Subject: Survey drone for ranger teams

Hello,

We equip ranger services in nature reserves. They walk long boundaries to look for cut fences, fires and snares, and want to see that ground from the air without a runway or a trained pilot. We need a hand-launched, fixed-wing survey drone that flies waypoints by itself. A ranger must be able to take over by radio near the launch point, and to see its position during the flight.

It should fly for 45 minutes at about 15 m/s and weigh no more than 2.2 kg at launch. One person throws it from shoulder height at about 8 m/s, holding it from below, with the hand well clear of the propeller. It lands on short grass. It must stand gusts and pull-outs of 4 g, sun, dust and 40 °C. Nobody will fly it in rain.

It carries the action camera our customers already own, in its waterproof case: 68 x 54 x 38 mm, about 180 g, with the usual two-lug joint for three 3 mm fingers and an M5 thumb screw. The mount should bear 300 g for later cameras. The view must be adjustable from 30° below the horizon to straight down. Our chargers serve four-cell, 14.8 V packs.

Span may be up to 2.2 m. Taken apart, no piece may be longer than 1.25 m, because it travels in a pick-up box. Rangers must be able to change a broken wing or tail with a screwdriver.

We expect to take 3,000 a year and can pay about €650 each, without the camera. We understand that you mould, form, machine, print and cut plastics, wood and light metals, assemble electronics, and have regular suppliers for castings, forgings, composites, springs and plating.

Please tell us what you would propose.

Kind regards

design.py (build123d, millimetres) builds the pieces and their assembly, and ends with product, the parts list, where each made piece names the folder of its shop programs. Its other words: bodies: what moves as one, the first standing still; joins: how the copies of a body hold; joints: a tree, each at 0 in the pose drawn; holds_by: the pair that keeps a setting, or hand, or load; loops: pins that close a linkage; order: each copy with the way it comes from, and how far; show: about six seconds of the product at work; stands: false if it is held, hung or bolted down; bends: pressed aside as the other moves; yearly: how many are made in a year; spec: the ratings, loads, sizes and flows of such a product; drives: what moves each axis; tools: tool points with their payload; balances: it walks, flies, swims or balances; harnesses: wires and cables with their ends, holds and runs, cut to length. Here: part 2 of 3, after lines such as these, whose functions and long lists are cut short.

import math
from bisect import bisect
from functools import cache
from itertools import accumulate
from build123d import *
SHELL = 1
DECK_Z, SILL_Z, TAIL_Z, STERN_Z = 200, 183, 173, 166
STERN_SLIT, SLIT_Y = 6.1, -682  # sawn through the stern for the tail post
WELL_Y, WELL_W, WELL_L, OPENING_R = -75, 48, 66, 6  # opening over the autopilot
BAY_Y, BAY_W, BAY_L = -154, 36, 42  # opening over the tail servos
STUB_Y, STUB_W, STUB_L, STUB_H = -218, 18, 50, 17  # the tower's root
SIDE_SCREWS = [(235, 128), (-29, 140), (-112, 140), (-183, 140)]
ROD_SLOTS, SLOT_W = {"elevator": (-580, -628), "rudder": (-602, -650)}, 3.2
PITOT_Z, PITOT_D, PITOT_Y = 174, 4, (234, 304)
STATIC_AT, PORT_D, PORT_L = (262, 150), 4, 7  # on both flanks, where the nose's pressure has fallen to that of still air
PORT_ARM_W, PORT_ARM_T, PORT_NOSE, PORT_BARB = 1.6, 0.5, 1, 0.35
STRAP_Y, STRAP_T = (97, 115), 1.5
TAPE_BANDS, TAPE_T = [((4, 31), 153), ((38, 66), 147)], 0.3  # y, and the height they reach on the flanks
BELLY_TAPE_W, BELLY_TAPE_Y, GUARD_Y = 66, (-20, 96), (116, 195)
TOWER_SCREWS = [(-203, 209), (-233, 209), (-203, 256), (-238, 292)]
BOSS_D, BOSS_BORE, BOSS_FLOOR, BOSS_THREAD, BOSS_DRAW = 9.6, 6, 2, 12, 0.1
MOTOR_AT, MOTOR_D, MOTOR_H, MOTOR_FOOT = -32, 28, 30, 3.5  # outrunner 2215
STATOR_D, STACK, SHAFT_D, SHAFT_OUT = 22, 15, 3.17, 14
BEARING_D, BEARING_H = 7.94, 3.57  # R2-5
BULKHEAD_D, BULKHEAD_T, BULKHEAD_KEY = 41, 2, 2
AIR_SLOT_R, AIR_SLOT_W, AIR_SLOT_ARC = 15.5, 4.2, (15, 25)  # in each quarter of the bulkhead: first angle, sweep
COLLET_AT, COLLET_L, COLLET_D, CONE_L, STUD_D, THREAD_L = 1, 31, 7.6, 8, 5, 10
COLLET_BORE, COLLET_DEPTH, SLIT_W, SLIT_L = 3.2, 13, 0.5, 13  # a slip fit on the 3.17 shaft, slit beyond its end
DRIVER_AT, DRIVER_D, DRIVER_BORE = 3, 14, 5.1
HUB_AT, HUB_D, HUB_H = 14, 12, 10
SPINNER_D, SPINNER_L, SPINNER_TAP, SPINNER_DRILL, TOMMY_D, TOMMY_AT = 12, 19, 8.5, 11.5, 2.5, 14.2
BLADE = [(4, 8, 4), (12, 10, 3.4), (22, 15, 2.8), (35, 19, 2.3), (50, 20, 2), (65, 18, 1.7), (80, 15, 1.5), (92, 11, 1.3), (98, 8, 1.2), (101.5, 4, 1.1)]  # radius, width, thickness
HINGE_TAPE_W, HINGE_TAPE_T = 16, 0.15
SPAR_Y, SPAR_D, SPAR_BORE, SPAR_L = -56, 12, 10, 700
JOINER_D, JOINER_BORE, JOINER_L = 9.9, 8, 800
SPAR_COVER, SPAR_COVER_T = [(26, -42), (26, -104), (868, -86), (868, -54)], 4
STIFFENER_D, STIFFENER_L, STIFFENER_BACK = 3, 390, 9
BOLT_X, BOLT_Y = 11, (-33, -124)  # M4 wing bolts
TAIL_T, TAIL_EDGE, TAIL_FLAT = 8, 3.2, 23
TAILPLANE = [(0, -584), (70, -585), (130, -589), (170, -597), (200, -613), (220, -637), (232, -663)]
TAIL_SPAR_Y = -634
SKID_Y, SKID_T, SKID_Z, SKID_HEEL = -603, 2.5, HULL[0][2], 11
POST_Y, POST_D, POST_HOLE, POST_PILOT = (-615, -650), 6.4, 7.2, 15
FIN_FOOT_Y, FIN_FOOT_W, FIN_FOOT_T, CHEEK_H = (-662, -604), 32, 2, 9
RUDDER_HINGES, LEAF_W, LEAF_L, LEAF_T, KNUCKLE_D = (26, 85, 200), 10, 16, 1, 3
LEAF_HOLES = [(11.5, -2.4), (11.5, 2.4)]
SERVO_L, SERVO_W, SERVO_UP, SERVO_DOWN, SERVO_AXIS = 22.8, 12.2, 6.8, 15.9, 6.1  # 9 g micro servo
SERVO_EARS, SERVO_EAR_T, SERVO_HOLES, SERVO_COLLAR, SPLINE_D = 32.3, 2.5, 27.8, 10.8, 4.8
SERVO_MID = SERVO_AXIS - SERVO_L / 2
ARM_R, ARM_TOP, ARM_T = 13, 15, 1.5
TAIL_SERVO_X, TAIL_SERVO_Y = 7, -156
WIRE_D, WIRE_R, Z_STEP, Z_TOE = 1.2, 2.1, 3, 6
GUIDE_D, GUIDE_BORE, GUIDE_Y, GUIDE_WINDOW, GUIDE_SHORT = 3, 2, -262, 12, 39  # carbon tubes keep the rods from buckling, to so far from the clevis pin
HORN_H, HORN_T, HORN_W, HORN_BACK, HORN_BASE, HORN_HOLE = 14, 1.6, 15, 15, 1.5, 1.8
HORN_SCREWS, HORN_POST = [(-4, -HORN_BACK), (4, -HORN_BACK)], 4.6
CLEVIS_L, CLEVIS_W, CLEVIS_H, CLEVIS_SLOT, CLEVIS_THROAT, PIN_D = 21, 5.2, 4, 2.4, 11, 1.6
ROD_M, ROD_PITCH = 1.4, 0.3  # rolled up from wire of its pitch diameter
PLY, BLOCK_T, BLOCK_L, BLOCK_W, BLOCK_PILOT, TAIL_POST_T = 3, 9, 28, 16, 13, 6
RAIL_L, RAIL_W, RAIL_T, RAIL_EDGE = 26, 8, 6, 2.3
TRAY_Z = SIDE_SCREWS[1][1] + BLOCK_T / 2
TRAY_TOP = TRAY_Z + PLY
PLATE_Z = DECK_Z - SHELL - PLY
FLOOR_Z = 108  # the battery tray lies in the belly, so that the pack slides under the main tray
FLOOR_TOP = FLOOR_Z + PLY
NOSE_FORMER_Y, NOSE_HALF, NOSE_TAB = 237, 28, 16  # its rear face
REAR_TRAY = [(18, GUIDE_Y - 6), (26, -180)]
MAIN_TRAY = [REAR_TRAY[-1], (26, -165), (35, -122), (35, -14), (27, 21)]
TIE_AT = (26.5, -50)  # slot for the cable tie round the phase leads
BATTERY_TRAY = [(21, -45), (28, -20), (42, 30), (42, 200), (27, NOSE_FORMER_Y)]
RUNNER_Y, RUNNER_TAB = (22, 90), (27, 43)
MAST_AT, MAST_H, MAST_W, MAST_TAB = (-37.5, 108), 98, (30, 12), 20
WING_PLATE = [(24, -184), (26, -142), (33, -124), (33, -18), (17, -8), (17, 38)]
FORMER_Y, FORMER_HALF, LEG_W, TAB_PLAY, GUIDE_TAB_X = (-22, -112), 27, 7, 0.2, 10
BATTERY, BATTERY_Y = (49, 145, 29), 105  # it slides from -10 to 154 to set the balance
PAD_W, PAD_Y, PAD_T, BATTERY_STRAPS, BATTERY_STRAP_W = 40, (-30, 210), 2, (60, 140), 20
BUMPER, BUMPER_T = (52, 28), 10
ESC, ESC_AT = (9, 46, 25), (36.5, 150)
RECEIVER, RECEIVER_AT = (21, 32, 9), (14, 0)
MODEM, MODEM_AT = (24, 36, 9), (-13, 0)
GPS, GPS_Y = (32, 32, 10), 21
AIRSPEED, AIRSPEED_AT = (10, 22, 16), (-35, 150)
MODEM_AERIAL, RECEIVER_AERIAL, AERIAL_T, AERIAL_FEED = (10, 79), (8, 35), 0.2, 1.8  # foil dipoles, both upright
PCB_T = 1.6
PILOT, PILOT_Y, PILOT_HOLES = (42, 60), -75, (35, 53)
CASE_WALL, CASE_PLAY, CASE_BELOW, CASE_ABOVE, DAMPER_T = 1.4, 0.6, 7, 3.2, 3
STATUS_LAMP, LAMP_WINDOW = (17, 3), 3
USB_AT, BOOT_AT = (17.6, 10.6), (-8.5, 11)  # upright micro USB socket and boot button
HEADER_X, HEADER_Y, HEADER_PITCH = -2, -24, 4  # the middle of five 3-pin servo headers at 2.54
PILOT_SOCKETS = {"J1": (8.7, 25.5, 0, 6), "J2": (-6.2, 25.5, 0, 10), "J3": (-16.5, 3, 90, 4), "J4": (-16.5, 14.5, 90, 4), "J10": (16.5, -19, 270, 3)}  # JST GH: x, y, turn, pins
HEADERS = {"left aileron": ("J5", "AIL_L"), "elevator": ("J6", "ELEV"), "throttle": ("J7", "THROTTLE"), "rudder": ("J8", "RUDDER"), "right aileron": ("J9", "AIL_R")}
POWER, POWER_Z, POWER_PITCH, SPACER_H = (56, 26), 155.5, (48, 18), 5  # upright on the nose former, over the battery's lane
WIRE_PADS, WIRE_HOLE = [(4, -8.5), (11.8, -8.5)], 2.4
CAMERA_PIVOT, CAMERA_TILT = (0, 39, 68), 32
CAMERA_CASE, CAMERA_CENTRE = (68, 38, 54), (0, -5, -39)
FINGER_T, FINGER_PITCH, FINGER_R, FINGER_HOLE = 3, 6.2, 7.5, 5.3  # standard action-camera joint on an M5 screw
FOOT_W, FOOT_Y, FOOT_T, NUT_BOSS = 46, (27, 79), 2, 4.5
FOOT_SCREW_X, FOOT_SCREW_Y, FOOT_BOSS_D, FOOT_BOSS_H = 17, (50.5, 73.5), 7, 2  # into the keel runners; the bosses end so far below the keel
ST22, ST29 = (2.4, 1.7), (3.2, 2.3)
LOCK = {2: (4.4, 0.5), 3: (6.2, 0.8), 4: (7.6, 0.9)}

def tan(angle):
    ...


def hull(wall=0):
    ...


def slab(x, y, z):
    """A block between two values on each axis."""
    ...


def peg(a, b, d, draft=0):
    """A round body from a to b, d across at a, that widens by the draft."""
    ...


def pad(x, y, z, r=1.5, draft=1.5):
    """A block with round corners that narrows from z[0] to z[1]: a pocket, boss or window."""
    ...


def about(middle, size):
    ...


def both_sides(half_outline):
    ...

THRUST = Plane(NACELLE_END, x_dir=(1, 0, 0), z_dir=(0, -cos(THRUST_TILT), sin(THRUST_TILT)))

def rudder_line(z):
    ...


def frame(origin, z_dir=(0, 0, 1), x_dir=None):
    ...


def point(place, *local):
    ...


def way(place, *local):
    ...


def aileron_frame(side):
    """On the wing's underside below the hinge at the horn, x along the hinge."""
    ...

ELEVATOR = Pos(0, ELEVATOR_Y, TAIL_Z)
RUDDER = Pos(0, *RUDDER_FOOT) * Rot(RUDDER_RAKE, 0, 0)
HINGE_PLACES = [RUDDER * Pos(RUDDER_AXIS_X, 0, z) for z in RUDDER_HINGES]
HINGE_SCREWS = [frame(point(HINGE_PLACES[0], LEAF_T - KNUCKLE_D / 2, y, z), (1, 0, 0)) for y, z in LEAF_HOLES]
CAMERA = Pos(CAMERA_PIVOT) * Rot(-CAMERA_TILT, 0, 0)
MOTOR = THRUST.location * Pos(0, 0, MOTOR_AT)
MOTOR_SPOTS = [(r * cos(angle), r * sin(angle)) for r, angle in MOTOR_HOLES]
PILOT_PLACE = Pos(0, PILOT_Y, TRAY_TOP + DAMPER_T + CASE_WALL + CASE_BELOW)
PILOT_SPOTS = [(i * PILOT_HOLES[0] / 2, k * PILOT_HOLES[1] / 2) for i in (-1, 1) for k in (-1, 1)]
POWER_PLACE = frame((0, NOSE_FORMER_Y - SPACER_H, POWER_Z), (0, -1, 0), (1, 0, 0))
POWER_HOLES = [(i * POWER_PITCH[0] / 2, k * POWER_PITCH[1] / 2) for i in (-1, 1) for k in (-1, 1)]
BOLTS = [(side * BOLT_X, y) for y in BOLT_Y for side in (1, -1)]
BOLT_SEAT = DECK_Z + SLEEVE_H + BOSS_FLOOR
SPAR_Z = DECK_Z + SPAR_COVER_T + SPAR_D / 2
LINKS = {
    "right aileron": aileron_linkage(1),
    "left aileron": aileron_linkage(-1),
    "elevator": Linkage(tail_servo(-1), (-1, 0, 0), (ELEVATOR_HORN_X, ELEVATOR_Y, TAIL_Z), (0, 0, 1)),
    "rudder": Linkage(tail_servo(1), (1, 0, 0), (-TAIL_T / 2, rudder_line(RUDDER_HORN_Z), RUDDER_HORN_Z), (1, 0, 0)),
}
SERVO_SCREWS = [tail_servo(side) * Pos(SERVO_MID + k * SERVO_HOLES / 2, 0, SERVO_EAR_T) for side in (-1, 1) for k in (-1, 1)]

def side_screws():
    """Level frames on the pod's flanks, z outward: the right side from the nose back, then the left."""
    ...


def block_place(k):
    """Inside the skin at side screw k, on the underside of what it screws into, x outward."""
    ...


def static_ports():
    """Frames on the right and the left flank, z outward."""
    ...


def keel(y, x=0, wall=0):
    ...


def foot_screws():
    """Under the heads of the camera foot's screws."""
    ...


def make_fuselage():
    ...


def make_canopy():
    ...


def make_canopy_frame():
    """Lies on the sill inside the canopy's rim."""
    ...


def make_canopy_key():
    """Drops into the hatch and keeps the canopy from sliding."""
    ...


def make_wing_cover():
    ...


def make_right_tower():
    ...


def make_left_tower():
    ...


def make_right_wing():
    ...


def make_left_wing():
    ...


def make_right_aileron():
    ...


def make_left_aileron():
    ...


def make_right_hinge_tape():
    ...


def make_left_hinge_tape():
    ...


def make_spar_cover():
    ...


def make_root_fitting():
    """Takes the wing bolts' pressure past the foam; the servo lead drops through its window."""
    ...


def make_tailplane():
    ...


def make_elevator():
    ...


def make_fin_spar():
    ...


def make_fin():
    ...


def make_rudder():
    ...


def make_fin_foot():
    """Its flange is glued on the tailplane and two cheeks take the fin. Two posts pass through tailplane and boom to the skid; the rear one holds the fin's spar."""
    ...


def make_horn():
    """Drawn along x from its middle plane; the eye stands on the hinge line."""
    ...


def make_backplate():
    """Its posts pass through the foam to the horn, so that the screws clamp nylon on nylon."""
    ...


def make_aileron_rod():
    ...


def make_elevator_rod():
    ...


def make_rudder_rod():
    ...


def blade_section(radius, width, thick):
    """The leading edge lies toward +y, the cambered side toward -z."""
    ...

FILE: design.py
def make_propeller():
    with BuildPart() as blade:
        loft([blade_section(*station) for station in BLADE])
    with BuildPart() as propeller:
        with BuildSketch(Plane.YZ):
            Polygon((0, 0), (HUB_D / 2, 0), (HUB_D / 2 + 0.1, HUB_H / 2), (HUB_D / 2, HUB_H), (0, HUB_H), align=None)
        revolve(axis=Axis.Z)
        with PolarLocations(0, 2):
            add(blade.part)
        add(peg((0, 0, HUB_H), (0, 0, 0), STUD_D + 0.05, 0.5), mode=Mode.SUBTRACT)
    return propeller.part


def cone_d(z):
    """The collet's diameter at z from its slit end."""
    return COLLET_D - (COLLET_D - STUD_D) * z / CONE_L


def make_collet():
    with BuildPart() as collet:
        with BuildSketch(Plane.XZ):
            Polygon((0, COLLET_DEPTH + COLLET_BORE / 2 * tan(31)), (COLLET_BORE / 2, COLLET_DEPTH), (COLLET_BORE / 2, 0.3), (COLLET_BORE / 2 + 0.3, 0), (COLLET_D / 2, 0), (STUD_D / 2, CONE_L), (STUD_D / 2, COLLET_L - 0.5), (STUD_D / 2 - 0.5, COLLET_L), (0, COLLET_L), align=None)
        revolve(axis=Axis.Z)
        Box(2 * COLLET_D, SLIT_W, 2 * SLIT_L, mode=Mode.SUBTRACT)
    return collet.part


def make_prop_driver():
    length, sunk = HUB_AT - DRIVER_AT, DRIVER_AT - COLLET_AT
    with BuildPart() as driver:
        with BuildSketch(Plane.XZ):
            Polygon((cone_d(sunk) / 2, 0), (DRIVER_D / 2 - 2, 0), (DRIVER_D / 2, length - 4), (DRIVER_D / 2, length), (DRIVER_BORE / 2, length), (DRIVER_BORE / 2, CONE_L * (COLLET_D - DRIVER_BORE) / (COLLET_D - STUD_D) - sunk), align=None)
        revolve(axis=Axis.Z)
    return driver.part


def make_spinner_nut():
    r, core = SPINNER_D / 2, (STUD_D - 0.8) / 2
    with BuildPart() as nut:
        with BuildSketch(Plane.XZ):
            with BuildLine():
                Polyline((0, SPINNER_L), (0, SPINNER_DRILL), (core, SPINNER_DRILL - core * tan(31)), (core, SPINNER_TAP), (STUD_D / 2, SPINNER_TAP), (STUD_D / 2, 0), (r, 0), (r, SPINNER_L - r))
                RadiusArc((r, SPINNER_L - r), (0, SPINNER_L), -r)
            make_face()
        revolve(axis=Axis.Z)
        add(peg((0, -10, TOMMY_AT), (0, 10, TOMMY_AT), TOMMY_D), mode=Mode.SUBTRACT)
    return nut.part


def make_bulkhead():
    with BuildPart() as bulkhead:
        with BuildSketch():
            Circle(BULKHEAD_D / 2)
            Circle(4, mode=Mode.SUBTRACT)
            with Locations(*MOTOR_SPOTS):
                Circle(1.7, mode=Mode.SUBTRACT)
            with PolarLocations(BULKHEAD_D / 2, 2):
                Rectangle(6, BULKHEAD_KEY, mode=Mode.SUBTRACT)
            with Locations((0, 13), (0, -13)):  # air above, phase wires below
                SlotOverall(16, 7, mode=Mode.SUBTRACT)
            first, arc = AIR_SLOT_ARC
            for start in (first, 180 - first - arc, 180 + first, -first - arc):
                SlotArc(Edge.make_circle(AIR_SLOT_R, start_angle=start, end_angle=start + arc), AIR_SLOT_W, mode=Mode.SUBTRACT)
        extrude(amount=BULKHEAD_T)
    return bulkhead.part


# Plywood frame


def former_slots():
    return [(side * (FORMER_HALF - LEG_W / 2), y) for y in FORMER_Y for side in (-1, 1)]


def make_main_tray():
    with BuildPart() as tray:
        with BuildSketch() as plan:
            Polygon(*both_sides(MAIN_TRAY), align=None)
            fillet(plan.vertices(), 3)
            with Locations(*former_slots()):
                Rectangle(LEG_W + TAB_PLAY, PLY + TAB_PLAY, mode=Mode.SUBTRACT)
            with Locations((0, TAIL_SERVO_Y - SERVO_MID)):
                Rectangle(2 * TAIL_SERVO_X + SERVO_W + 0.5, SERVO_L + 0.5, mode=Mode.SUBTRACT)
            with Locations(*[(place.position.X, place.position.Y) for place in SERVO_SCREWS]):
                Circle(ST22[1] / 2, mode=Mode.SUBTRACT)
            with Locations((0, FORMER_Y[1] - 8)):  # the tail servos' leads come up here
                SlotOverall(26, 9, mode=Mode.SUBTRACT)
            with Locations(TIE_AT):
                RectangleRounded(3, 5, 1, mode=Mode.SUBTRACT)
        extrude(amount=PLY)
    return tray.part


def make_rear_tray():
    """Carries the guide former far enough aft that the rods can follow the swing of the servo arms."""
    with BuildPart() as tray:
        with BuildSketch() as plan:
            Polygon(*both_sides(REAR_TRAY), align=None)
            fillet(plan.vertices(), 3)
            with Locations((-GUIDE_TAB_X, GUIDE_Y), (GUIDE_TAB_X, GUIDE_Y)):
                Rectangle(LEG_W + TAB_PLAY, PLY + TAB_PLAY, mode=Mode.SUBTRACT)
            with Locations((0, STUB_Y)):
                SlotOverall(48, 22, rotation=90, mode=Mode.SUBTRACT)
        extrude(amount=PLY)
    return tray.part


def make_battery_tray():
    with BuildPart() as tray:
        with BuildSketch() as plan:
            Polygon(*both_sides(BATTERY_TRAY), align=None)
            fillet(plan.vertices(), 3)
            with Locations((0, NOSE_FORMER_Y)):
                Rectangle(NOSE_TAB, 2 * PLY)
            with Locations(*[(0, y) for y in BATTERY_STRAPS]):
                with GridLocations(BATTERY[0] + 3, 0, 2, 1):
                    RectangleRounded(3, BATTERY_STRAP_W + 4, 1, mode=Mode.SUBTRACT)
            with Locations((0, sum(RUNNER_TAB) / 2)):
                with GridLocations(2 * FOOT_SCREW_X, 0, 2, 1):
                    Rectangle(BLOCK_T + TAB_PLAY, RUNNER_TAB[1] - RUNNER_TAB[0] + TAB_PLAY, mode=Mode.SUBTRACT)
            with Locations(MAST_AT):
                Rectangle(PLY + TAB_PLAY, MAST_TAB + TAB_PLAY, mode=Mode.SUBTRACT)
        extrude(amount=PLY)
    return tray.part


def runner_pilots():
    """Start, direction, diameter and depth of the holes for the camera foot's screws."""
    return [(Vector(seat.Y, seat.Z, BLOCK_T / 2), Vector(0, 1, 0), ST29[1], 14) for seat in foot_screws()[:2]]


def make_keel_runner():
    """Stands on the belly under the battery tray and takes the camera foot's screws; the rear strap passes through its notch."""
    (back, front), notch, low = RUNNER_Y, about(BATTERY_STRAPS[0], BATTERY_STRAP_W + 4), FLOOR_Z - STRAP_T - 1
    top = [(front, FLOOR_Z), (notch[1], FLOOR_Z), (notch[1], low), (notch[0], low), (notch[0], FLOOR_Z), (RUNNER_TAB[1], FLOOR_Z), (RUNNER_TAB[1], FLOOR_TOP - 0.3), (RUNNER_TAB[0], FLOOR_TOP - 0.3), (RUNNER_TAB[0], FLOOR_Z), (back, FLOOR_Z)]
    with BuildPart() as runner:
        with BuildSketch():
            with BuildLine():
                sole = ThreePointArc(*[(y, round(keel(y, FOOT_SCREW_X + BLOCK_T / 2, SHELL) + 0.15, 1)) for y in (back, (back + front) / 2, front)])
                Polyline(sole @ 1, *top, sole @ 0)
            make_face()
        extrude(amount=BLOCK_T)
        add([peg(start, start + along * depth, d) for start, along, d, depth in runner_pilots()], mode=Mode.SUBTRACT)
    return runner.part


def make_aerial_mast():
    with BuildPart() as mast:
        with BuildSketch() as outline:
            Polygon(*both_sides([(MAST_TAB / 2, -PLY), (MAST_TAB / 2, 0), (MAST_W[0] / 2, 0), (MAST_W[1] / 2, MAST_H)]), align=None)
            fillet(outline.vertices().group_by(Axis.Y)[-1], 2)
        extrude(amount=PLY)
    return mast.part


def make_servo_rail():
    """Doubles the tray under the front servo screws, which stand on y = 0."""
    with BuildPart() as rail:
        with BuildSketch():
            with Locations((0, RAIL_W / 2 - RAIL_EDGE)):
                RectangleRounded(RAIL_L, RAIL_W, 1.5)
            with GridLocations(2 * TAIL_SERVO_X, 0, 2, 1):
                Circle(ST22[1] / 2, mode=Mode.SUBTRACT)
        extrude(amount=RAIL_T)
    return rail.part


def make_wing_plate():
    with BuildPart() as plate:
        with BuildSketch() as plan:
            Polygon(*both_sides(WING_PLATE), align=None)
            fillet(plan.vertices(), 3)
            with Locations(*former_slots()):
                Rectangle(LEG_W + TAB_PLAY, PLY + TAB_PLAY, mode=Mode.SUBTRACT)
            with Locations((0, WELL_Y)):
                RectangleRounded(WELL_W, WELL_L, OPENING_R, mode=Mode.SUBTRACT)
            with Locations((0, BAY_Y)):
                RectangleRounded(BAY_W, BAY_L, OPENING_R, mode=Mode.SUBTRACT)
            with Locations(*BOLTS):
                Circle(2.25, mode=Mode.SUBTRACT)
        extrude(amount=PLY)
    return plate.part


def make_nut_keeper():
    with BuildPart() as keeper:
        with BuildSketch():
            RectangleRounded(2 * BOLT_X + 16, 14, 3)
            with GridLocations(2 * BOLT_X, 0, 2, 1):
                RegularPolygon(3.55, 6, major_radius=False, mode=Mode.SUBTRACT)  # ISO 4032 M4
        extrude(amount=PLY)
    return keeper.part


def make_former():
    """An arch between tray and wing plate, with a tab at each corner."""
    high, inner, shoulder = PLATE_Z - TRAY_TOP, FORMER_HALF - LEG_W, FORMER_HALF + 1.5
    half = [(inner - 4, high - 6), (inner, high - 10), (inner, -PLY), (FORMER_HALF, -PLY), (FORMER_HALF, 0), (shoulder, 0), (shoulder, high), (FORMER_HALF, high), (FORMER_HALF, high + PLY - 0.3), (inner, high + PLY - 0.3), (inner, high)]
    with BuildPart() as former:
        with BuildSketch():
            Polygon(*both_sides(half), align=None)
        extrude(amount=PLY)
    return former.part


def make_guide_former():
    """Each guide tube enters by the wide middle of its window, and is swung into one end and glued."""
    tab = about(GUIDE_TAB_X, LEG_W)
    a, b = (Vector(LINKS[name].at(GUIDE_Y).X, LINKS[name].at(GUIDE_Y).Z - TRAY_TOP) for name in ROD_SLOTS)
    with BuildPart() as former:
        with BuildSketch() as outline:
            Polygon(*both_sides([(tab[0], 0), (tab[0], -PLY), (tab[1], -PLY), (tab[1], 0), (18, 0), (18, 24)]), align=None)
            fillet(outline.vertices().group_by(Axis.Y)[-1], 4)
            SlotCenterPoint((a + b) / 2, a, GUIDE_D + 0.3, mode=Mode.SUBTRACT)
            Polygon(a, (a + b) / 2 - (0, GUIDE_WINDOW / 2), b, (a + b) / 2 + (0, GUIDE_WINDOW / 2), align=None, mode=Mode.SUBTRACT)
        extrude(amount=PLY)
    return former.part


def make_nose_former():
    """Stops the battery, and carries the power board and the pitot probe."""
    with BuildPart() as former:
        with BuildSketch() as outline:
            Polygon(*both_sides([(NOSE_HALF, FLOOR_Z - PLY), (NOSE_HALF, PITOT_Z - 3), (5, PITOT_Z + 5)]), align=None)
            fillet(outline.vertices(), 3)
            with Locations((0, FLOOR_Z + PLY / 2)):
                Rectangle(NOSE_TAB + TAB_PLAY, PLY + TAB_PLAY, mode=Mode.SUBTRACT)
            with Locations((0, PITOT_Z)):
                Circle(PITOT_D / 2 + 0.05, mode=Mode.SUBTRACT)
            with Locations(*[(x, POWER_Z + z) for x, z in POWER_HOLES]):
                Circle(ST22[0] / 2, mode=Mode.SUBTRACT)
        extrude(amount=PLY)
    return former.part


def block_nose():
    """The round end at x = 0 that bears on the inside of the pod."""
    return [(-0.6, -BLOCK_W / 2, 0), (0, 0, 0), (-0.6, BLOCK_W / 2, 0)]


def make_screw_block():
    with BuildPart() as block:
        with BuildSketch():
            with BuildLine():
                nose = ThreePointArc(*block_nose())
                Polyline(nose @ 1, (-BLOCK_L, BLOCK_W / 2), (-BLOCK_L, -BLOCK_W / 2), nose @ 0)
            make_face()
        extrude(amount=BLOCK_T)
        add(peg((1, 0, BLOCK_T / 2), (-BLOCK_PILOT, 0, BLOCK_T / 2), ST22[1]), mode=Mode.SUBTRACT)
    return block.part


def bearer_pilots(k):
    """Start, direction, diameter and depth of the holes for side screw k and its fellow on the left."""
    places = [block_place(k), block_place(k + len(SIDE_SCREWS))]
    return [(Vector(place.position.X, place.position.Y, BLOCK_T / 2), way(place, -1, 0, 0), ST22[1], BLOCK_PILOT) for place in places]


def bearer(k, back, front):
    """Spans the pod between side screw k and its fellow; back and front are the right halves of its edges, from the skin inward."""
    nose = [tuple(point(block_place(k), *p))[:2] for p in block_nose()]
    with BuildPart() as beam:
        with BuildSketch():
            with BuildLine():
                for side in (1, -1):
                    ThreePointArc(*[(side * x, y) for x, y in nose])
                Polyline(*both_sides([nose[0], *back]))
                Polyline(*both_sides([nose[2], *front]))
            make_face()
        extrude(amount=BLOCK_T, dir=(0, 0, 1))
        add([peg(start - along, start + along * depth, d) for start, along, d, depth in bearer_pilots(k)], mode=Mode.SUBTRACT)
    return beam.part


def make_nose_bearer():
    """The nose former is let into its rear edge, so the battery pushes the joint shut."""
    x, y = NOSE_HALF + TAB_PLAY / 2, NOSE_FORMER_Y + PLY
    return bearer(1, [(x, y - BLOCK_W), (x, y)], [(x, y + BLOCK_T)])


def make_rear_bearer():
    """Lies under the joint of rear and main tray; its tongue takes the rear servo screws, which hold the main tray down."""
    y = SERVO_SCREWS[1].position.Y
    with BuildPart() as beam:
        add(bearer(4, [], [(RAIL_L / 2 + 4, y - RAIL_W), (RAIL_L / 2, y + RAIL_EDGE)]))
        with Locations((-TAIL_SERVO_X, y), (TAIL_SERVO_X, y)):
            Hole(ST22[1] / 2)
    return beam.part


def make_tail_post():
    """Fills the slit in the stern and takes the screws of the lowest rudder hinge. Its heel is the tail skid, whose runner lies under the keel on the tail screws."""
    sole, heel = SKID_Z - SKID_T, SKID_Z - SKID_HEEL
    post = [(rudder_line(heel) + 0.5, heel), (rudder_line(STERN_Z) + 0.5, STERN_Z), (SLIT_Y - 0.3, STERN_Z), (SLIT_Y - 0.3, SKID_Z)]
    runner = [(SKID_Y, SKID_Z), (SKID_Y, SKID_Z - 1), (SKID_Y - 6, sole), (POST_Y[1] - 6, sole), (SLIT_Y - 4, heel)]
    with BuildPart() as tail_post:
        with BuildSketch() as outline:
            Polygon(*(post + runner)[::-1], align=None)
            fillet(outline.vertices().group_by(Axis.Y)[0], 3)
            with Locations(*[(place.position.Y, place.position.Z) for place in HINGE_SCREWS]):
                Circle(1, mode=Mode.SUBTRACT)  # M2
        extrude(amount=TAIL_POST_T)
        add([peg((y, sole, TAIL_POST_T / 2), (y, SKID_Z, TAIL_POST_T / 2), ST29[0]) for y in POST_Y], mode=Mode.SUBTRACT)
    return tail_post.part


# Autopilot case and boards

CASE = [size + 2 * (CASE_PLAY + CASE_WALL) for size in PILOT]
CASE_TOP = PCB_T + CASE_ABOVE


def make_pilot_case():
    with BuildPart() as case:
        add(pad(about(0, CASE[0]), about(0, CASE[1]), (CASE_TOP, -CASE_BELOW - CASE_WALL), 4, 1))
        add(pad(*(about(0, size - 2 * CASE_WALL) for size in CASE), (CASE_TOP, -CASE_BELOW), 4 - CASE_WALL, 1), mode=Mode.SUBTRACT)
        add([peg((x, y, 0), (x, y, -CASE_BELOW), 4.8, 1) for x, y in PILOT_SPOTS])
        add([peg((x, y, -CASE_BELOW), (x, y, 0), ST22[1], 0.5) for x, y in PILOT_SPOTS], mode=Mode.SUBTRACT)
    return case.part


def make_pilot_lid():
    with BuildPart() as lid:
        add(pad(about(0, CASE[0]), about(0, CASE[1]), (CASE_TOP, CASE_TOP + CASE_WALL), 4, 1))
        add([peg((x, y, PCB_T), (x, y, CASE_TOP), 4.8, 1) for x, y in PILOT_SPOTS])
        add([peg((x, y, CASE_TOP + CASE_WALL), (x, y, 0), ST22[0], 0.5) for x, y in PILOT_SPOTS], mode=Mode.SUBTRACT)
        with BuildSketch():
            with Locations((HEADER_X, HEADER_Y)):
                RectangleRounded(len(HEADERS) * HEADER_PITCH + 1, 10, 1)
            with Locations(PILOT_SOCKETS["J10"][:2]):
                RectangleRounded(8, 8.5, 1)
            with Locations((0, PILOT_SOCKETS["J1"][1])):
                RectangleRounded(29, 8, 1)
            with Locations((PILOT_SOCKETS["J3"][0], (PILOT_SOCKETS["J3"][1] + PILOT_SOCKETS["J4"][1]) / 2)):
                RectangleRounded(8, 22, 1)
            with Locations(USB_AT):
                RectangleRounded(5, 9.5, 1)
            with Locations(STATUS_LAMP, BOOT_AT):
                Circle(LAMP_WINDOW / 2)
        extrude(amount=10, mode=Mode.SUBTRACT)
    return lid.part


def board(size, holes, wires=()):
    with BuildPart() as pcb:
        with BuildSketch():
            RectangleRounded(*size, 2.5)
            with Locations(*holes):
                Circle(ST22[0] / 2, mode=Mode.SUBTRACT)
            for spot in wires:
                with Locations(spot):
                    Circle(WIRE_HOLE / 2, mode=Mode.SUBTRACT)
        extrude(amount=PCB_T)
    return pcb.part


def make_autopilot_board():
    return board(PILOT, PILOT_SPOTS)


def make_power_board():
    return board(POWER, POWER_HOLES, WIRE_PADS)


def make_damping_pad():
    with BuildPart() as damper:
        with BuildSketch():
            RectangleRounded(*PILOT, 3)
        extrude(amount=DAMPER_T)
    return damper.part


def make_bumper():
    with BuildPart() as bumper:
        with BuildSketch():
            RectangleRounded(*BUMPER, 3)
        extrude(amount=BUMPER_T)
    return bumper.part

# Camera foot


def foot_fingers():
    """Three drafted fingers and the boss for the nut."""
    _, y, z = CAMERA_PIVOT
    low, high = z - FINGER_R - 1, keel(y) + 6
    thin = FINGER_T / 2 - 0.1
    thick = thin + (high - low) * tan(0.5)
    with BuildPart() as fingers:
        with BuildSketch(Plane.XZ.offset(-y)):
            with GridLocations(FINGER_PITCH, 0, 3, 1):
                Polygon((-thin, low), (thin, low), (thick, high), (-thick, high), align=None)
        extrude(amount=15, both=True)
        with BuildSketch(Plane.YZ):
            with BuildLine():
                eye = ThreePointArc((y - FINGER_R, z), (y, z - FINGER_R), (y + FINGER_R, z))
                Polyline(eye @ 1, (y + FINGER_R + 2, high), (y - FINGER_R - 2, high), eye @ 0)
            make_face()
        extrude(amount=15, both=True, mode=Mode.INTERSECT)
        add(peg((FINGER_PITCH, y, z), (FINGER_OUT + NUT_BOSS, y, z), 13, -1))
    return fingers.part


FINGER_OUT = FINGER_PITCH + FINGER_T / 2


def foot_plan(more=0):
    return pad(about(0, FOOT_W + 2 * more), (FOOT_Y[0] - more, FOOT_Y[1] + more), (110, 60), 5 + more, 0)


def make_camera_foot():
    _, y, z = CAMERA_PIVOT
    with BuildPart() as foot:
        add(hull(-FOOT_T) & foot_plan())
        add(foot_fingers())
        add([peg(seat, seat + (0, 0, 6), FOOT_BOSS_D, 3) for seat in foot_screws()])
        add(hull(-0.05), mode=Mode.SUBTRACT)
        add([peg(seat + (0, 0, 6), seat, ST29[0], 0.5) for seat in foot_screws()], mode=Mode.SUBTRACT)
        add(peg((-FINGER_OUT - 1, y, z), (20, y, z), FINGER_HOLE - 0.2, 0.5), mode=Mode.SUBTRACT)
        with BuildSketch(Plane.YZ.offset(FINGER_OUT)):
            with Locations((y, z)):
                RegularPolygon(4.05, 6, major_radius=False)  # DIN 1587 M5
        extrude(amount=NUT_BOSS, mode=Mode.SUBTRACT)
    return foot.part


# Bought parts


def make_canopy_strap():
    with BuildPart() as strap:
        add(hull(-STRAP_T) & slab((-80, 80), STRAP_Y, (60, 270)))
        add(hull(-2 * STRAP_T) & slab((20, 80), (STRAP_Y[0] + 0.5, STRAP_Y[1] - 0.5), (160, 270)))  # the end that laps over
        add(hull(-0.05), mode=Mode.SUBTRACT)
    return strap.part


def make_camera_tape():
    """A strip along the belly and two bands across it fair the foot in."""
    with BuildPart() as tape:
        add([slab(about(0, BELLY_TAPE_W), BELLY_TAPE_Y, (60, 120)), *(slab((-80, 80), y, (60, top)) for y, top in TAPE_BANDS)])
        add(hull(-TAPE_T), mode=Mode.INTERSECT)
        add(hull(-FOOT_T - TAPE_T) & foot_plan(TAPE_T + 0.1))
        add(hull(-FOOT_T - 0.05) & foot_plan(0.1), mode=Mode.SUBTRACT)
        add(hull(-0.05), mode=Mode.SUBTRACT)
        add(slab((-FINGER_OUT - 1, FINGER_OUT + 1), about(CAMERA_PIVOT[1], 20), (60, 110)), mode=Mode.SUBTRACT)
        add([peg(seat - (0, 0, 2), seat + (0, 0, 6), FOOT_BOSS_D + 0.6) for seat in foot_screws()], mode=Mode.SUBTRACT)
    return tape.part


def make_belly_guard():
    with BuildPart() as film:
        add(hull(-TAPE_T) & slab(about(0, BELLY_TAPE_W), GUARD_Y, (60, 120)))
        add(hull(-0.05), mode=Mode.SUBTRACT)
    return film.part


def tube(d, bore, length):
    with BuildPart() as pipe:
        with BuildSketch():
            Circle(d / 2)
            if bore:
                Circle(bore / 2, mode=Mode.SUBTRACT)
        extrude(amount=length)
    return pipe.part


def lock_washer(d):
    outside, thick = LOCK[d]
    with BuildPart() as washer:
        add(tube(outside, d + 0.1, thick))
        add(slab((0, outside), about(0, 0.3), (0, thick)), mode=Mode.SUBTRACT)
    return washer.part


def make_clevis():
    """One cheek carries the pin, whose bead snaps through the other."""
    side = CLEVIS_W / 2
    with BuildPart() as clevis:
        with BuildSketch(Plane.YZ):
            with Locations((CLEVIS_THROAT / 2 + 1, 0)):
                SlotCenterToCenter(CLEVIS_THROAT + 2, CLEVIS_H)
        extrude(amount=side, both=True)
        add(peg((0, CLEVIS_THROAT + 1, 0), (0, CLEVIS_L, 0), CLEVIS_H - 0.2))
        add(slab(about(0, CLEVIS_SLOT), (-5, CLEVIS_THROAT), (-5, 5)), mode=Mode.SUBTRACT)
        add([peg((0, 0, 0), (side, 0, 0), PIN_D + 0.1), peg((0, 5, 0), (0, CLEVIS_L, 0), ROD_M)], mode=Mode.SUBTRACT)
        add([peg((-side, 0, 0), (side + 0.1, 0, 0), PIN_D), peg((side + 0.1, 0, 0), (side + 1, 0, 0), PIN_D + 0.3, -20)])
    return clevis.part


def guide_start(name):
    return LINKS[name].at(GUIDE_Y + 5)


def guide_length(name):
    return round((LINKS[name].pin - guide_start(name)).length) - GUIDE_SHORT


def brick(size, r=2):
    """The case of a small unit, standing on z = 0."""
    with BuildPart() as unit:
        Box(*size, align=(Align.CENTER, Align.CENTER, Align.MIN))
        fillet(unit.edges().filter_by(Axis.Y), r)
    return unit.part


def socketed(size, mouth, opening):
    """A small unit with the socket for its plug."""
    with BuildPart() as unit:
        add(brick(size, 1.5))
        with Locations(mouth):
            Box(*opening, mode=Mode.SUBTRACT)
    return unit.part


RECEIVER_MOUTH, MODEM_MOUTH = (0, -10, RECEIVER[2]), (0, -12, MODEM[2])
GPS_MOUTH, AIRSPEED_MOUTH = (-GPS[0] / 2, 0, 4), (0, -5, AIRSPEED[2])
RECEIVER_JACK, MODEM_JACK = (-6, 12, RECEIVER[2]), (-8, 13, MODEM[2])
NIPPLES, NIPPLE_D, NIPPLE_L = {"Pitot": 11, "Static": 5}, 2.2, 5  # their heights on the sensor; for hose 3 x 2


def make_satellite_receiver():
    """The safety button and the armed lamp face forward, under the canopy."""
    with BuildPart() as unit:
        add(socketed(GPS, GPS_MOUTH, (6, 14, 4.4)))
        add([peg((x, 0, GPS[2] / 2), (x, GPS[1] / 2 + 1.5, GPS[2] / 2), d) for x, d in ((-6, 6), (7, 3))])
    return unit.part


def make_airspeed_sensor():
    with BuildPart() as sensor:
        add(socketed(AIRSPEED, AIRSPEED_MOUTH, (4.4, 6.4, 6)))
        add([peg((0, 0, z), (0, AIRSPEED[1] / 2 + NIPPLE_L, z), NIPPLE_D) for z in NIPPLES.values()])
    return sensor.part


def make_pitot_probe():
    """Takes the total pressure only; its countersunk mouth bears the slant of the flow round the nose."""
    length = PITOT_Y[1] - PITOT_Y[0]
    with BuildPart() as probe:
        add([peg((0, 0, 0), (0, 0, length), PITOT_D), peg((0, 0, -NIPPLE_L), (0, 0, 0), NIPPLE_D)])
        with Locations((0, 0, length)):
            CounterSinkHole(0.6, PITOT_D / 2 - 0.2, counter_sink_angle=30)
    return probe.part


def make_static_port():
    """Two barbed arms, rooted at its nose, fold into the shank as it passes the skin and open behind it."""
    barb, root, inner = -SHELL - 0.2, PORT_NOSE - PORT_L, PORT_D / 2 - PORT_ARM_T
    with BuildPart() as arms:
        with BuildSketch(Plane.XZ):
            Polygon((inner, root), (PORT_D / 2, root), (PORT_D / 2, barb - PORT_BARB / tan(20)), (PORT_D / 2 + PORT_BARB, barb), (inner, barb), align=None)
        revolve(axis=Axis.Z)
        Box(2 * PORT_D, PORT_ARM_W, 2 * PORT_L, mode=Mode.INTERSECT)
    with BuildPart() as port:
        add([peg((0, 0, 0), (0, 0, 0.5), 2 * PORT_D, -60), peg((0, 0, -SHELL), (0, 0, 0), PORT_D), peg((0, 0, root), (0, 0, -PORT_L), PORT_D, -20), arms.part])
        add(peg((0, 0, -PORT_L - NIPPLE_L), (0, 0, 0), NIPPLE_D))
        Hole(0.5)
    return port.part


def foil_aerial(size):
    """A printed dipole with the solder bead of its coax in the middle."""
    with BuildPart() as foil:
        add([strip(*size, AERIAL_T), strip(3, 3, AERIAL_FEED)])
    return foil.part


def make_battery_strap():
    with BuildPart() as strap:
        with BuildSketch(Plane.XZ):
            high = PLY + PAD_T + BATTERY[2]
            with Locations((0, high / 2)):
                RectangleRounded(BATTERY[0] + 2 * STRAP_T, high + 2 * STRAP_T, STRAP_T)
                Rectangle(BATTERY[0], high, mode=Mode.SUBTRACT)
        extrude(amount=BATTERY_STRAP_W / 2, both=True)
    return strap.part


def strip(width, length, thick):
    with BuildPart() as flat:
        Box(width, length, thick, align=(Align.CENTER, Align.CENTER, Align.MIN))
    return flat.part


def hinge_leaf(side):
    """Half of a pinned nylon hinge about z: side 1 points forward and has the outer knuckles and the pin."""
    middle = LEAF_W / 3
    with BuildPart() as leaf:
        add(slab((-KNUCKLE_D / 2, LEAF_T - KNUCKLE_D / 2), (side * 0.6, side * LEAF_L), about(0, LEAF_W)))
        Cylinder(KNUCKLE_D / 2 - 0.1, LEAF_W)
        if side > 0:
            Box(4, 4, middle + 0.2, mode=Mode.SUBTRACT)
            Cylinder(0.5, LEAF_W)
        else:
            with Locations((0, 0, middle + 0.5), (0, 0, -middle - 0.5)):
                Box(4, 4, middle + 1, mode=Mode.SUBTRACT)
            Cylinder(0.55, LEAF_W, mode=Mode.SUBTRACT)
        add([peg((-3, side * y, z), (3, side * y, z), ST22[0]) for y, z in LEAF_HOLES], mode=Mode.SUBTRACT)
    return leaf.part


def make_servo_case():
    with BuildPart() as case:
        with Locations((SERVO_MID, 0, (SERVO_UP - SERVO_DOWN) / 2)):
            Box(SERVO_L, SERVO_W, SERVO_UP + SERVO_DOWN)
        fillet(case.edges().filter_by(Axis.Z), 0.6)
        with BuildSketch():
            with Locations((SERVO_MID, 0)):
                RectangleRounded(SERVO_EARS, SERVO_W, 1)
                with GridLocations(SERVO_HOLES, 0, 2, 1):
                    Circle(1.15, mode=Mode.SUBTRACT)
        extrude(amount=SERVO_EAR_T)
        with BuildSketch(Plane.XY.offset(SERVO_UP)):  # covers of the last two gear stages
            Circle(5.8)
            with Locations((-6.6, 0)):
                Circle(2.8)
        extrude(amount=SERVO_COLLAR - SERVO_UP)
        with Locations((0, 0, SERVO_COLLAR)):
            Hole(SPLINE_D / 2 + 0.05, 2)
    return case.part


def make_servo_output():
    with BuildPart() as output:
        with BuildSketch(Plane.XY.offset(SERVO_COLLAR - 2)):
            Circle(SPLINE_D / 2)
            Circle(1, mode=Mode.SUBTRACT)
        extrude(amount=5)
        with Locations((0, 0, SERVO_COLLAR + 1.7)):
            with PolarLocations(SPLINE_D / 2, 20):
                Box(0.5, 0.3, 2.6, mode=Mode.SUBTRACT)
    return output.part


def make_servo_arm():
    low = SERVO_COLLAR + 0.5
    with BuildPart() as arm:
        add(peg((0, 0, low), (0, 0, ARM_TOP), SPLINE_D + 2.4))
        with BuildSketch(Plane.XY.offset(ARM_TOP - ARM_T)):
            with Locations((ARM_R / 2, 0)):
                SlotCenterToCenter(ARM_R, 4.2)
            with Locations((ARM_R, 0), (ARM_R - 3, 0), (ARM_R - 6, 0)):
                Circle(WIRE_D / 2 + 0.05, mode=Mode.SUBTRACT)
        extrude(amount=ARM_T)
        add(make_servo_output(), mode=Mode.SUBTRACT)
        Hole(1.1)
    return arm.part


def make_motor_base():
    with BuildPart() as base:
        add(peg((0, 0, 0), (0, 0, MOTOR_FOOT), MOTOR_D))
        add(peg((0, 0, 0), (0, 0, MOTOR_H - 3), 10))
        with Locations(*MOTOR_SPOTS):
            Hole(1.5)
        with Locations((0, 10), (10, 0), (-10, 0)):
            Hole(2.5)
        Hole(2.5)
        add([peg((0, 0, z), (0, 0, z + BEARING_H), BEARING_D) for z in BEARING_SEATS], mode=Mode.SUBTRACT)
    return base.part


BEARING_SEATS = (0, MOTOR_H - 3 - BEARING_H)


def make_motor_stator():
    with BuildPart() as stator:
        with Locations((0, 0, MOTOR_H / 2 + 0.5)):
            Cylinder(STATOR_D / 2, STACK)
            Cylinder(STATOR_D / 2 - 1, STACK + 6)
            Cylinder(5, MOTOR_H, mode=Mode.SUBTRACT)
            with PolarLocations(9.5, 12):
                Box(6, 0.9, MOTOR_H, mode=Mode.SUBTRACT)
    return stator.part


def make_motor_bell():
    with BuildPart() as bell:
        add(peg((0, 0, MOTOR_FOOT + 0.5), (0, 0, MOTOR_H - 1), MOTOR_D))
        chamfer(bell.edges().group_by(Axis.Z)[-1], 1)
        add(peg((0, 0, 0), (0, 0, MOTOR_H - 2.8), STATOR_D + 0.5), mode=Mode.SUBTRACT)
        with PolarLocations(8.5, 6):
            Cylinder(2, 3 * MOTOR_H, mode=Mode.SUBTRACT)
        add(peg((0, 0, MOTOR_H - 2), (0, 0, MOTOR_H), 9))
        add(peg((0, 0, -1.5), (0, 0, MOTOR_H + SHAFT_OUT), SHAFT_D))
        chamfer(bell.edges().group_by(Axis.Z)[-1], 0.3)
        add(peg((0, 0, -0.7), (0, 0, -0.1), 5.5))  # circlip
    return bell.part


CAMERA_FRONT = CAMERA_CENTRE[1] + CAMERA_CASE[1] / 2
CAMERA_END = CAMERA_CENTRE[2] - CAMERA_CASE[2] / 2
DOOR_Y = CAMERA_CENTRE[1] - 9
LENS = (12, CAMERA_CENTRE[2] - 5)


def camera_body(more):
    with BuildPart() as body:
        with Locations(CAMERA_CENTRE):
            Box(*(size - 7 + 2 * more for size in CAMERA_CASE))
        fillet(body.edges(), 2 + more)
        add(peg((LENS[0], 0, LENS[1]), (LENS[0], CAMERA_FRONT + 2 + more, LENS[1]), 22 + 2 * more))
    return body.part


def latch_lug():
    """The lug and pin on which the latch swings."""
    y, z = CAMERA_FRONT - 9, CAMERA_END - 3
    return slab((0, 10), about(y, 5), (CAMERA_END + 1, z - 2)) + peg((-9, y, z), (19, y, z), 2)


def make_camera_case():
    _, y, z = CAMERA_CENTRE
    with BuildPart() as case:
        add(camera_body(3.5))
        split(bisect_by=Plane.ZX.offset(DOOR_Y))
        for x in about(0, FINGER_PITCH):
            with BuildSketch(Plane.YZ.offset(x)):
                with Locations((0, -FINGER_R)):
                    SlotCenterToCenter(2 * FINGER_R, 2 * FINGER_R, rotation=90)
                Circle(FINGER_HOLE / 2, mode=Mode.SUBTRACT)
            extrude(amount=(FINGER_PITCH - FINGER_T) / 2 - 0.04, both=True)
        add(peg((-18, 0, z + 10), (-18, CAMERA_FRONT + 5, z + 10), 10))  # mode button
        add(peg((-24, y, z), (-24, y, CAMERA_END - 4), 10))  # shutter button
        add(latch_lug())
        add(camera_body(0), mode=Mode.SUBTRACT)
    return case.part


def make_camera_door():
    with BuildPart() as door:
        add(camera_body(3.5))
        split(bisect_by=Plane.XZ.offset(-DOOR_Y))
        with BuildSketch(Plane.XZ.offset(-DOOR_Y)):
            with Locations((0, CAMERA_CENTRE[2])):
                RectangleRounded(CAMERA_CASE[0] + 3, CAMERA_CASE[2] - 2, 5)
        extrude(amount=3)
        add(camera_body(0), mode=Mode.SUBTRACT)
    return door.part


def make_camera_latch():
    with BuildPart() as latch:
        add(pad((-14, 24), about(CAMERA_CENTRE[1], CAMERA_CASE[1] - 2), (CAMERA_END, CAMERA_END - 7), 4, 10))
        add(latch_lug(), mode=Mode.SUBTRACT)
    return latch.part


def make_thumb_screw():
    with BuildPart() as screw:
        add([peg((0, 0, -21), (0, 0, 0), 5), peg((0, 0, 0), (0, 0, 16), 11), peg((0, 0, 16), (0, 0, 26), 20)])
        with Locations((0, 0, 21)):
            with PolarLocations(11.5, 6):
                Cylinder(3.5, 10, mode=Mode.SUBTRACT)
    return screw.part


def pan_screw(d, length, head, high, pointed=False):
    tip = (0.2, 0.8 * d) if pointed else (0.76, 0.12 * d)
    with BuildPart() as screw:
        with BuildSketch(Plane.XZ) as profile:
            Polygon((0, -length), (tip[0] * d / 2, -length), (d / 2, tip[1] - length), (d / 2, 0), (head / 2, 0), (head / 2, high), (0, high), align=None)
            fillet(profile.vertices().group_by(Axis.Y)[-1].sort_by(Axis.X)[-1], high / 2)
        revolve(axis=Axis.Z)
        with Locations((0, 0, high)):
            for turn in (0, 90):
                Box(head / 2, d / 5, high, rotation=(0, 0, turn), mode=Mode.SUBTRACT)
    return screw.part


def hex_nut(d, flats, high, dome=0):
    with BuildPart() as nut:
        with BuildSketch():
            RegularPolygon(flats / 2, 6, major_radius=False)
        extrude(amount=high)
        if dome:
            add(peg((0, 0, high), (0, 0, dome), flats - 0.4))
            fillet(nut.edges().group_by(Axis.Z)[-1], flats / 2 - 0.5)
        add(peg((0, 0, 0), (0, 0, 0.6 * dome or high), d), mode=Mode.SUBTRACT)
    return nut.part


# Places

SIDES = (1, -1)
UPRIGHT = Rot(90, 0, 0) * Pos(0, 0, -PLY / 2)
ALONG_X = Rot(0, 90, 0)
FLIP = Rot(180, 0, 0)
STIFFENER = Pos(-STIFFENER_L / 2, -STIFFENER_BACK, STIFFENER_D / 2) * ALONG_X
WASHER_AT, WASHER_T = HUB_AT + HUB_H, 1
SIDEWAYS = Plane.YZ.location
MAST = Pos(*MAST_AT, FLOOR_TOP) * SIDEWAYS * Pos(0, 0, -PLY / 2)
AERIALS = {
    "Modem": frame(point(MAST, 0, MAST_H - 2 - MODEM_AERIAL[1] / 2, 0), (-1, 0, 0), (0, -1, 0)),
    "Receiver": frame((LEG_W / 2 - FORMER_HALF - 0.7, FORMER_Y[0] + PLY / 2, (TRAY_TOP + PLATE_Z) / 2), (0, 1, 0), (-1, 0, 0)),
}

if __name__ == "__main__":
    links = list(LINKS.values())
    servo_case, servo_output, servo_arm = make_servo_case(), make_servo_output(), make_servo_arm()
    horn, backplate, clevis, aileron_rod = make_horn(), make_backplate(), make_clevis(), make_aileron_rod()
    former, nut_keeper, screw_block, root_fitting = make_former(), make_nut_keeper(), make_screw_block(), make_root_fitting()
    spar, joiner_stop, stiffener = tube(SPAR_D, SPAR_BORE, SPAR_L), tube(JOINER_D, 0, 10), tube(STIFFENER_D, 2, STIFFENER_L)
    bearing, keel_runner, static_port, battery_strap = tube(BEARING_D, SHAFT_D + 0.04, BEARING_H), make_keel_runner(), make_static_port(), make_battery_strap()
    fixed_leaf, moving_leaf = hinge_leaf(1), hinge_leaf(-1)
    horn_screw, long_screw = (pan_screw(2.2, length, 4.2, 1.8, True) for length in (9.5, 13))
    hinge_screw, washer = pan_screw(2, 8, 4, 1.6), {d: lock_washer(d) for d in LOCK}
    spacer, board_screw, board_nut = tube(5, 2.7, SPACER_H), pan_screw(2, 12, 4, 1.6), hex_nut(2, 4, 1.6)
    large_screw, tail_screw = (pan_screw(2.9, length, 5.5, 2.4, True) for length in (13, 16))
    arm_screw, motor_screw, wing_bolt, wing_nut = pan_screw(2, 5, 4, 1.6), pan_screw(3, 6, 5.6, 2.4), pan_screw(4, 35, 8, 3.1), hex_nut(4, 7, 3.2)
    assembly = Compound(children=[
        Location() * make_fuselage(),  # Fuselage-1
        Location() * make_canopy(),  # Canopy-1
        Location((0, 0, SILL_Z)) * make_canopy_frame(),  # Canopy frame-1
        Location((0, 0, SILL_Z - PLY)) * make_canopy_key(),  # Canopy key-1
        Location() * make_canopy_strap(),  # Canopy strap-1
        Location() * make_wing_cover(),  # Wing cover-1
        Location() * make_right_tower(),  # Right tower half-1
        Location() * make_left_tower(),  # Left tower half-1
        *[Location((BOSS_FLOOR, y, z)) * ALONG_X * large_screw for y, z in TOWER_SCREWS],  # Tower screw
        MOTOR * Pos(0, 0, -BULKHEAD_T) * make_bulkhead(),  # Motor bulkhead-1
        MOTOR * make_motor_base(),  # Motor base-1
        MOTOR * make_motor_stator(),  # Motor stator-1
        MOTOR * make_motor_bell(),  # Motor bell-1
        *[MOTOR * Pos(0, 0, z) * bearing for z in BEARING_SEATS],  # Motor bearing
        *[MOTOR * Pos(x, y, -BULKHEAD_T) * FLIP * washer[3] for x, y in MOTOR_SPOTS],  # Motor lock washer
        *[MOTOR * Pos(x, y, -BULKHEAD_T - LOCK[3][1]) * FLIP * motor_screw for x, y in MOTOR_SPOTS],  # Motor screw
        THRUST.location * Pos(0, 0, COLLET_AT) * make_collet(),  # Collet-1
        THRUST.location * Pos(0, 0, DRIVER_AT) * make_prop_driver(),  # Prop driver-1
        THRUST.location * Pos(0, 0, HUB_AT) * Rot(0, 0, 55) * make_propeller(),  # Propeller-1
        THRUST.location * Pos(0, 0, WASHER_AT) * tube(10, 5.3, WASHER_T),  # Prop washer-1
        THRUST.location * Pos(0, 0, WASHER_AT + WASHER_T) * make_spinner_nut(),  # Spinner nut-1
        Location() * make_right_wing(),  # Right wing-1
        Location() * make_left_wing(),  # Left wing-1
        aileron_frame(1) * make_right_aileron(),  # Right aileron-1
        aileron_frame(-1) * make_left_aileron(),  # Left aileron-1
        aileron_frame(1) * make_right_hinge_tape(),  # Right hinge tape-1
        aileron_frame(-1) * make_left_hinge_tape(),  # Left hinge tape-1
        Location((0, 0, DECK_Z)) * make_spar_cover(),  # Spar cover-1
        Location((0, 0, DECK_Z + SPAR_COVER_T), (0, 180, 0)) * make_spar_cover(),  # Spar cover-2
        *[frame((side * 0.5, SPAR_Y, SPAR_Z), (side, 0, 0)) * spar for side in SIDES],  # Spar
        *[frame((side * (JOINER_L / 2 + 0.2), SPAR_Y, SPAR_Z), (side, 0, 0)) * joiner_stop for side in SIDES],  # Joiner stop
        Location((-JOINER_L / 2, SPAR_Y, SPAR_Z)) * ALONG_X * tube(JOINER_D, JOINER_BORE, JOINER_L),  # Joiner-1
        *[Location((side * BOLT_X, 0, DECK_Z)) * root_fitting for side in SIDES],  # Root fitting
        *[Location((x, y, BOLT_SEAT)) * washer[4] for x, y in BOLTS],  # Wing lock washer
        *[Location((x, y, BOLT_SEAT + LOCK[4][1])) * wing_bolt for x, y in BOLTS],  # Wing bolt
        *[Location((x, y, PLATE_Z)) * FLIP * wing_nut for x, y in BOLTS],  # Captive nut
        *[place * STIFFENER * stiffener for place in (aileron_frame(1), aileron_frame(-1), ELEVATOR, Pos(0, TAIL_SPAR_Y + STIFFENER_BACK, TAIL_Z))],  # Stiffener
        Location() * make_tailplane(),  # Tailplane-1
        ELEVATOR * make_elevator(),  # Elevator-1
        ELEVATOR * Pos(0, 0, TAIL_T) * strip(2 * TAILPLANE[-2][0], HINGE_TAPE_W, HINGE_TAPE_T),  # Elevator hinge tape-1
        Location() * make_fin(),  # Fin-1
        Location() * make_fin_spar(),  # Fin spar-1
        RUDDER * make_rudder(),  # Rudder-1
        Location((0, sum(FIN_FOOT_Y) / 2, TAIL_Z + TAIL_T)) * make_fin_foot(),  # Fin foot-1
        *[Location((0, y, SKID_Z - SKID_T)) * FLIP * tail_screw for y in POST_Y],  # Tail screw
        Plane.YZ.offset(-TAIL_POST_T / 2).location * make_tail_post(),  # Tail post-1
        *[place * fixed_leaf for place in HINGE_PLACES],  # Fin hinge leaf
        *[place * moving_leaf for place in HINGE_PLACES],  # Rudder hinge leaf
        *[place * washer[2] for place in HINGE_SCREWS],  # Hinge lock washer
        *[place * Pos(0, 0, LOCK[2][1]) * hinge_screw for place in HINGE_SCREWS],  # Hinge screw
        *[link.servo * servo_case for link in links],  # Servo case
        *[link.arm * servo_output for link in links],  # Servo output
        *[link.arm * servo_arm for link in links],  # Servo arm
        *[link.arm * Pos(0, 0, ARM_TOP) * arm_screw for link in links],  # Arm screw
        *[place * long_screw for place in SERVO_SCREWS],  # Servo screw
        *[link.rod * aileron_rod for link in links[:2]],  # Aileron rod
        LINKS["elevator"].rod * make_elevator_rod(),  # Elevator rod-1
        LINKS["rudder"].rod * make_rudder_rod(),  # Rudder rod-1
        frame(guide_start("elevator"), LINKS["elevator"].way) * tube(GUIDE_D, GUIDE_BORE, guide_length("elevator")),  # Elevator guide-1
        frame(guide_start("rudder"), LINKS["rudder"].way) * tube(GUIDE_D, GUIDE_BORE, guide_length("rudder")),  # Rudder guide-1
        *[link.clevis * clevis for link in links],  # Clevis
        *[link.horn * horn for link in links],  # Horn
        *[link.horn * Pos(0, 0, TAIL_T) * backplate for link in links],  # Backplate
        *[link.horn * Pos(x, y, -HORN_BASE) * FLIP * horn_screw for link in links for x, y in HORN_SCREWS],  # Horn screw
        *[block_place(k) * screw_block for k in (2, 6, 3, 7)],  # Screw block
        Location((0, 0, block_place(1).position.Z)) * make_nose_bearer(),  # Nose bearer-1
        Location((0, 0, block_place(4).position.Z)) * make_rear_bearer(),  # Rear bearer-1
        *[place * long_screw for place in side_screws()],  # Side screw
        Location((0, 0, TRAY_Z)) * make_rear_tray(),  # Rear tray-1
        Location((0, 0, TRAY_Z)) * make_main_tray(),  # Main tray-1
        Location((0, SERVO_SCREWS[0].position.Y, TRAY_Z - RAIL_T)) * make_servo_rail(),  # Servo rail-1
        Location((0, 0, FLOOR_Z)) * make_battery_tray(),  # Battery tray-1
        *[Pos(side * FOOT_SCREW_X - BLOCK_T / 2, 0, 0) * SIDEWAYS * keel_runner for side in SIDES],  # Keel runner
        MAST * make_aerial_mast(),  # Aerial mast-1
        *[Location((0, y, TRAY_TOP)) * UPRIGHT * former for y in FORMER_Y],  # Former
        Location((0, GUIDE_Y, TRAY_TOP)) * UPRIGHT * make_guide_former(),  # Guide former-1
        Location((0, NOSE_FORMER_Y + PLY / 2, 0)) * UPRIGHT * make_nose_former(),  # Nose former-1
        Location((0, NOSE_FORMER_Y, FLOOR_TOP + PAD_T + BATTERY[2] / 2), (90, 0, 0)) * make_bumper(),  # Battery bumper-1
        Location((0, 0, PLATE_Z)) * make_wing_plate(),  # Wing plate-1
        *[Location((0, y, PLATE_Z - PLY)) * nut_keeper for y in BOLT_Y],  # Nut keeper
        Location((0, PILOT_Y, TRAY_TOP)) * make_damping_pad(),  # Damping pad-1
        PILOT_PLACE * make_pilot_case(),  # Autopilot case-1
        PILOT_PLACE * make_autopilot_board(),  # Autopilot board-1
        PILOT_PLACE * make_pilot_lid(),  # Autopilot lid-1
        *[PILOT_PLACE * Pos(x, y, CASE_TOP + CASE_WALL) * long_screw for x, y in PILOT_SPOTS],  # Lid screw
        POWER_PLACE * make_power_board(),  # Power board-1
        *[POWER_PLACE * Pos(x, y, -SPACER_H) * spacer for x, y in POWER_HOLES],  # Spacer
        *[POWER_PLACE * Pos(x, y, PCB_T) * washer[2] for x, y in POWER_HOLES],  # Board lock washer
        *[POWER_PLACE * Pos(x, y, PCB_T + LOCK[2][1]) * board_screw for x, y in POWER_HOLES],  # Board screw
        *[POWER_PLACE * Pos(x, y, -SPACER_H - PLY) * FLIP * board_nut for x, y in POWER_HOLES],  # Board nut
        Location((*ESC_AT, FLOOR_TOP)) * brick(ESC),  # Speed controller-1
        Location((*RECEIVER_AT, TRAY_TOP)) * socketed(RECEIVER, RECEIVER_MOUTH, (8, 3, 12)),  # Receiver-1
        Location((*MODEM_AT, TRAY_TOP)) * socketed(MODEM, MODEM_MOUTH, (6.4, 4.4, 6)),  # Modem-1
        Location((0, GPS_Y, PLATE_Z + PLY)) * make_satellite_receiver(),  # Satellite receiver-1
        AERIALS["Receiver"] * foil_aerial(RECEIVER_AERIAL),  # Receiver aerial-1
        AERIALS["Modem"] * foil_aerial(MODEM_AERIAL),  # Modem aerial-1
        Location((*AIRSPEED_AT, FLOOR_TOP)) * make_airspeed_sensor(),  # Airspeed sensor-1
        frame((0, PITOT_Y[0], PITOT_Z), (0, 1, 0), (1, 0, 0)) * make_pitot_probe(),  # Pitot probe-1
        *[place * static_port for place in static_ports()],  # Static port
        Location((0, sum(PAD_Y) / 2, FLOOR_TOP)) * strip(PAD_W, PAD_Y[1] - PAD_Y[0], PAD_T),  # Battery pad-1
        Location((0, BATTERY_Y, FLOOR_TOP + PAD_T)) * brick(BATTERY),  # Battery-1
        *[Location((0, y, FLOOR_Z)) * battery_strap for y in BATTERY_STRAPS],  # Battery strap
        Location() * make_camera_foot(),  # Camera foot-1
        Location() * make_camera_tape(),  # Camera tape-1
        *[Location(seat) * FLIP * large_screw for seat in foot_screws()],  # Foot screw
        Location() * make_belly_guard(),  # Belly guard-1
        CAMERA * make_camera_case(),  # Camera case-1
        CAMERA * camera_body(0),  # Camera-1
        CAMERA * make_camera_door(),  # Camera door-1
        CAMERA * make_camera_latch(),  # Camera latch-1
        Location(CAMERA_PIVOT) * Pos(-FINGER_OUT, 0, 0) * Rot(0, -90, 0) * make_thumb_screw(),  # Thumb screw-1
        frame(Vector(CAMERA_PIVOT) + (FINGER_OUT, 0, 0), (1, 0, 0), (0, 1, 0)) * hex_nut(5, 8, 4, 10),  # Dome nut-1
    ])


# Wiring

UP, DOWN, FORE, AFT, RIGHT, LEFT = (0, 0, 1), (0, 0, -1), (0, 1, 0), (0, -1, 0), (1, 0, 0), (-1, 0, 0)
SERVO_COLOURS = ("orange", "red", "brown")


def xyz(v):
    return [round(c, 5) for c in Vector(v)]


def end(on, by, at, out, row=RIGHT, **more):
    return {"on": on, "by": by, "at": xyz(at), "out": xyz(out), "row": xyz(row), **more}


def on_tray(place, mouth, top=TRAY_TOP):
    return Vector(*place, top) + mouth


def on_floor(place, mouth):
    return on_tray(place, mouth, FLOOR_TOP)


def autopilot(ref, **more):
    return {"board": "Autopilot board-1", "ref": ref, "keyed": "name on a sleeve", **more}


def taped(on, at, along=FORE):
    return {"by": "tape", "on": on, "at": xyz(at), "along": xyz(along)}


def three_wire(name, step, unit, via, holds=None, amps=0.5, plug=None, kind="lead"):
    """A flat servo lead from a unit to its header on the autopilot, or to a plug on the way there."""
    ref, signal = HEADERS[name]
    wires = [[net, f"unit.{k}", f"plug.{k}", f"AWG26 {colour}", amps if k > 1 else 0.01] for k, (net, colour) in enumerate(zip((signal, "SERVO", "GND"), SERVO_COLOURS), 1)]
    return {"name": f"{name.capitalize()} {kind}", "after": step, "ends": {"unit": unit, "plug": plug or autopilot(ref)}, "holds": holds or {}, "runs": [{"via": ["unit", *via, "plug"], "cover": "bonded", "dressed": kind == "wing lead"}], "wires": wires}

def servo_end(name):
    place = LINKS[name].servo
    return end(f"Servo case-{list(LINKS).index(name) + 1}", "lead", point(place, SERVO_AXIS - SERVO_L, 0, 4 - SERVO_DOWN), way(place, -1, 0, 0), way(place, 0, 1, 0), pitch=1)


def plug_pair(on, at, out, row, first, second):
    """The plug of one servo lead, and the socket of the next."""
    pair = {"keyed": "name on a sleeve"}
    return end(on, "Dupont 3", at, out, row, mates=f"{second}.unit", **pair), end(on, "Dupont 3", at, -Vector(out), row, mates=f"{first}.plug", **pair)
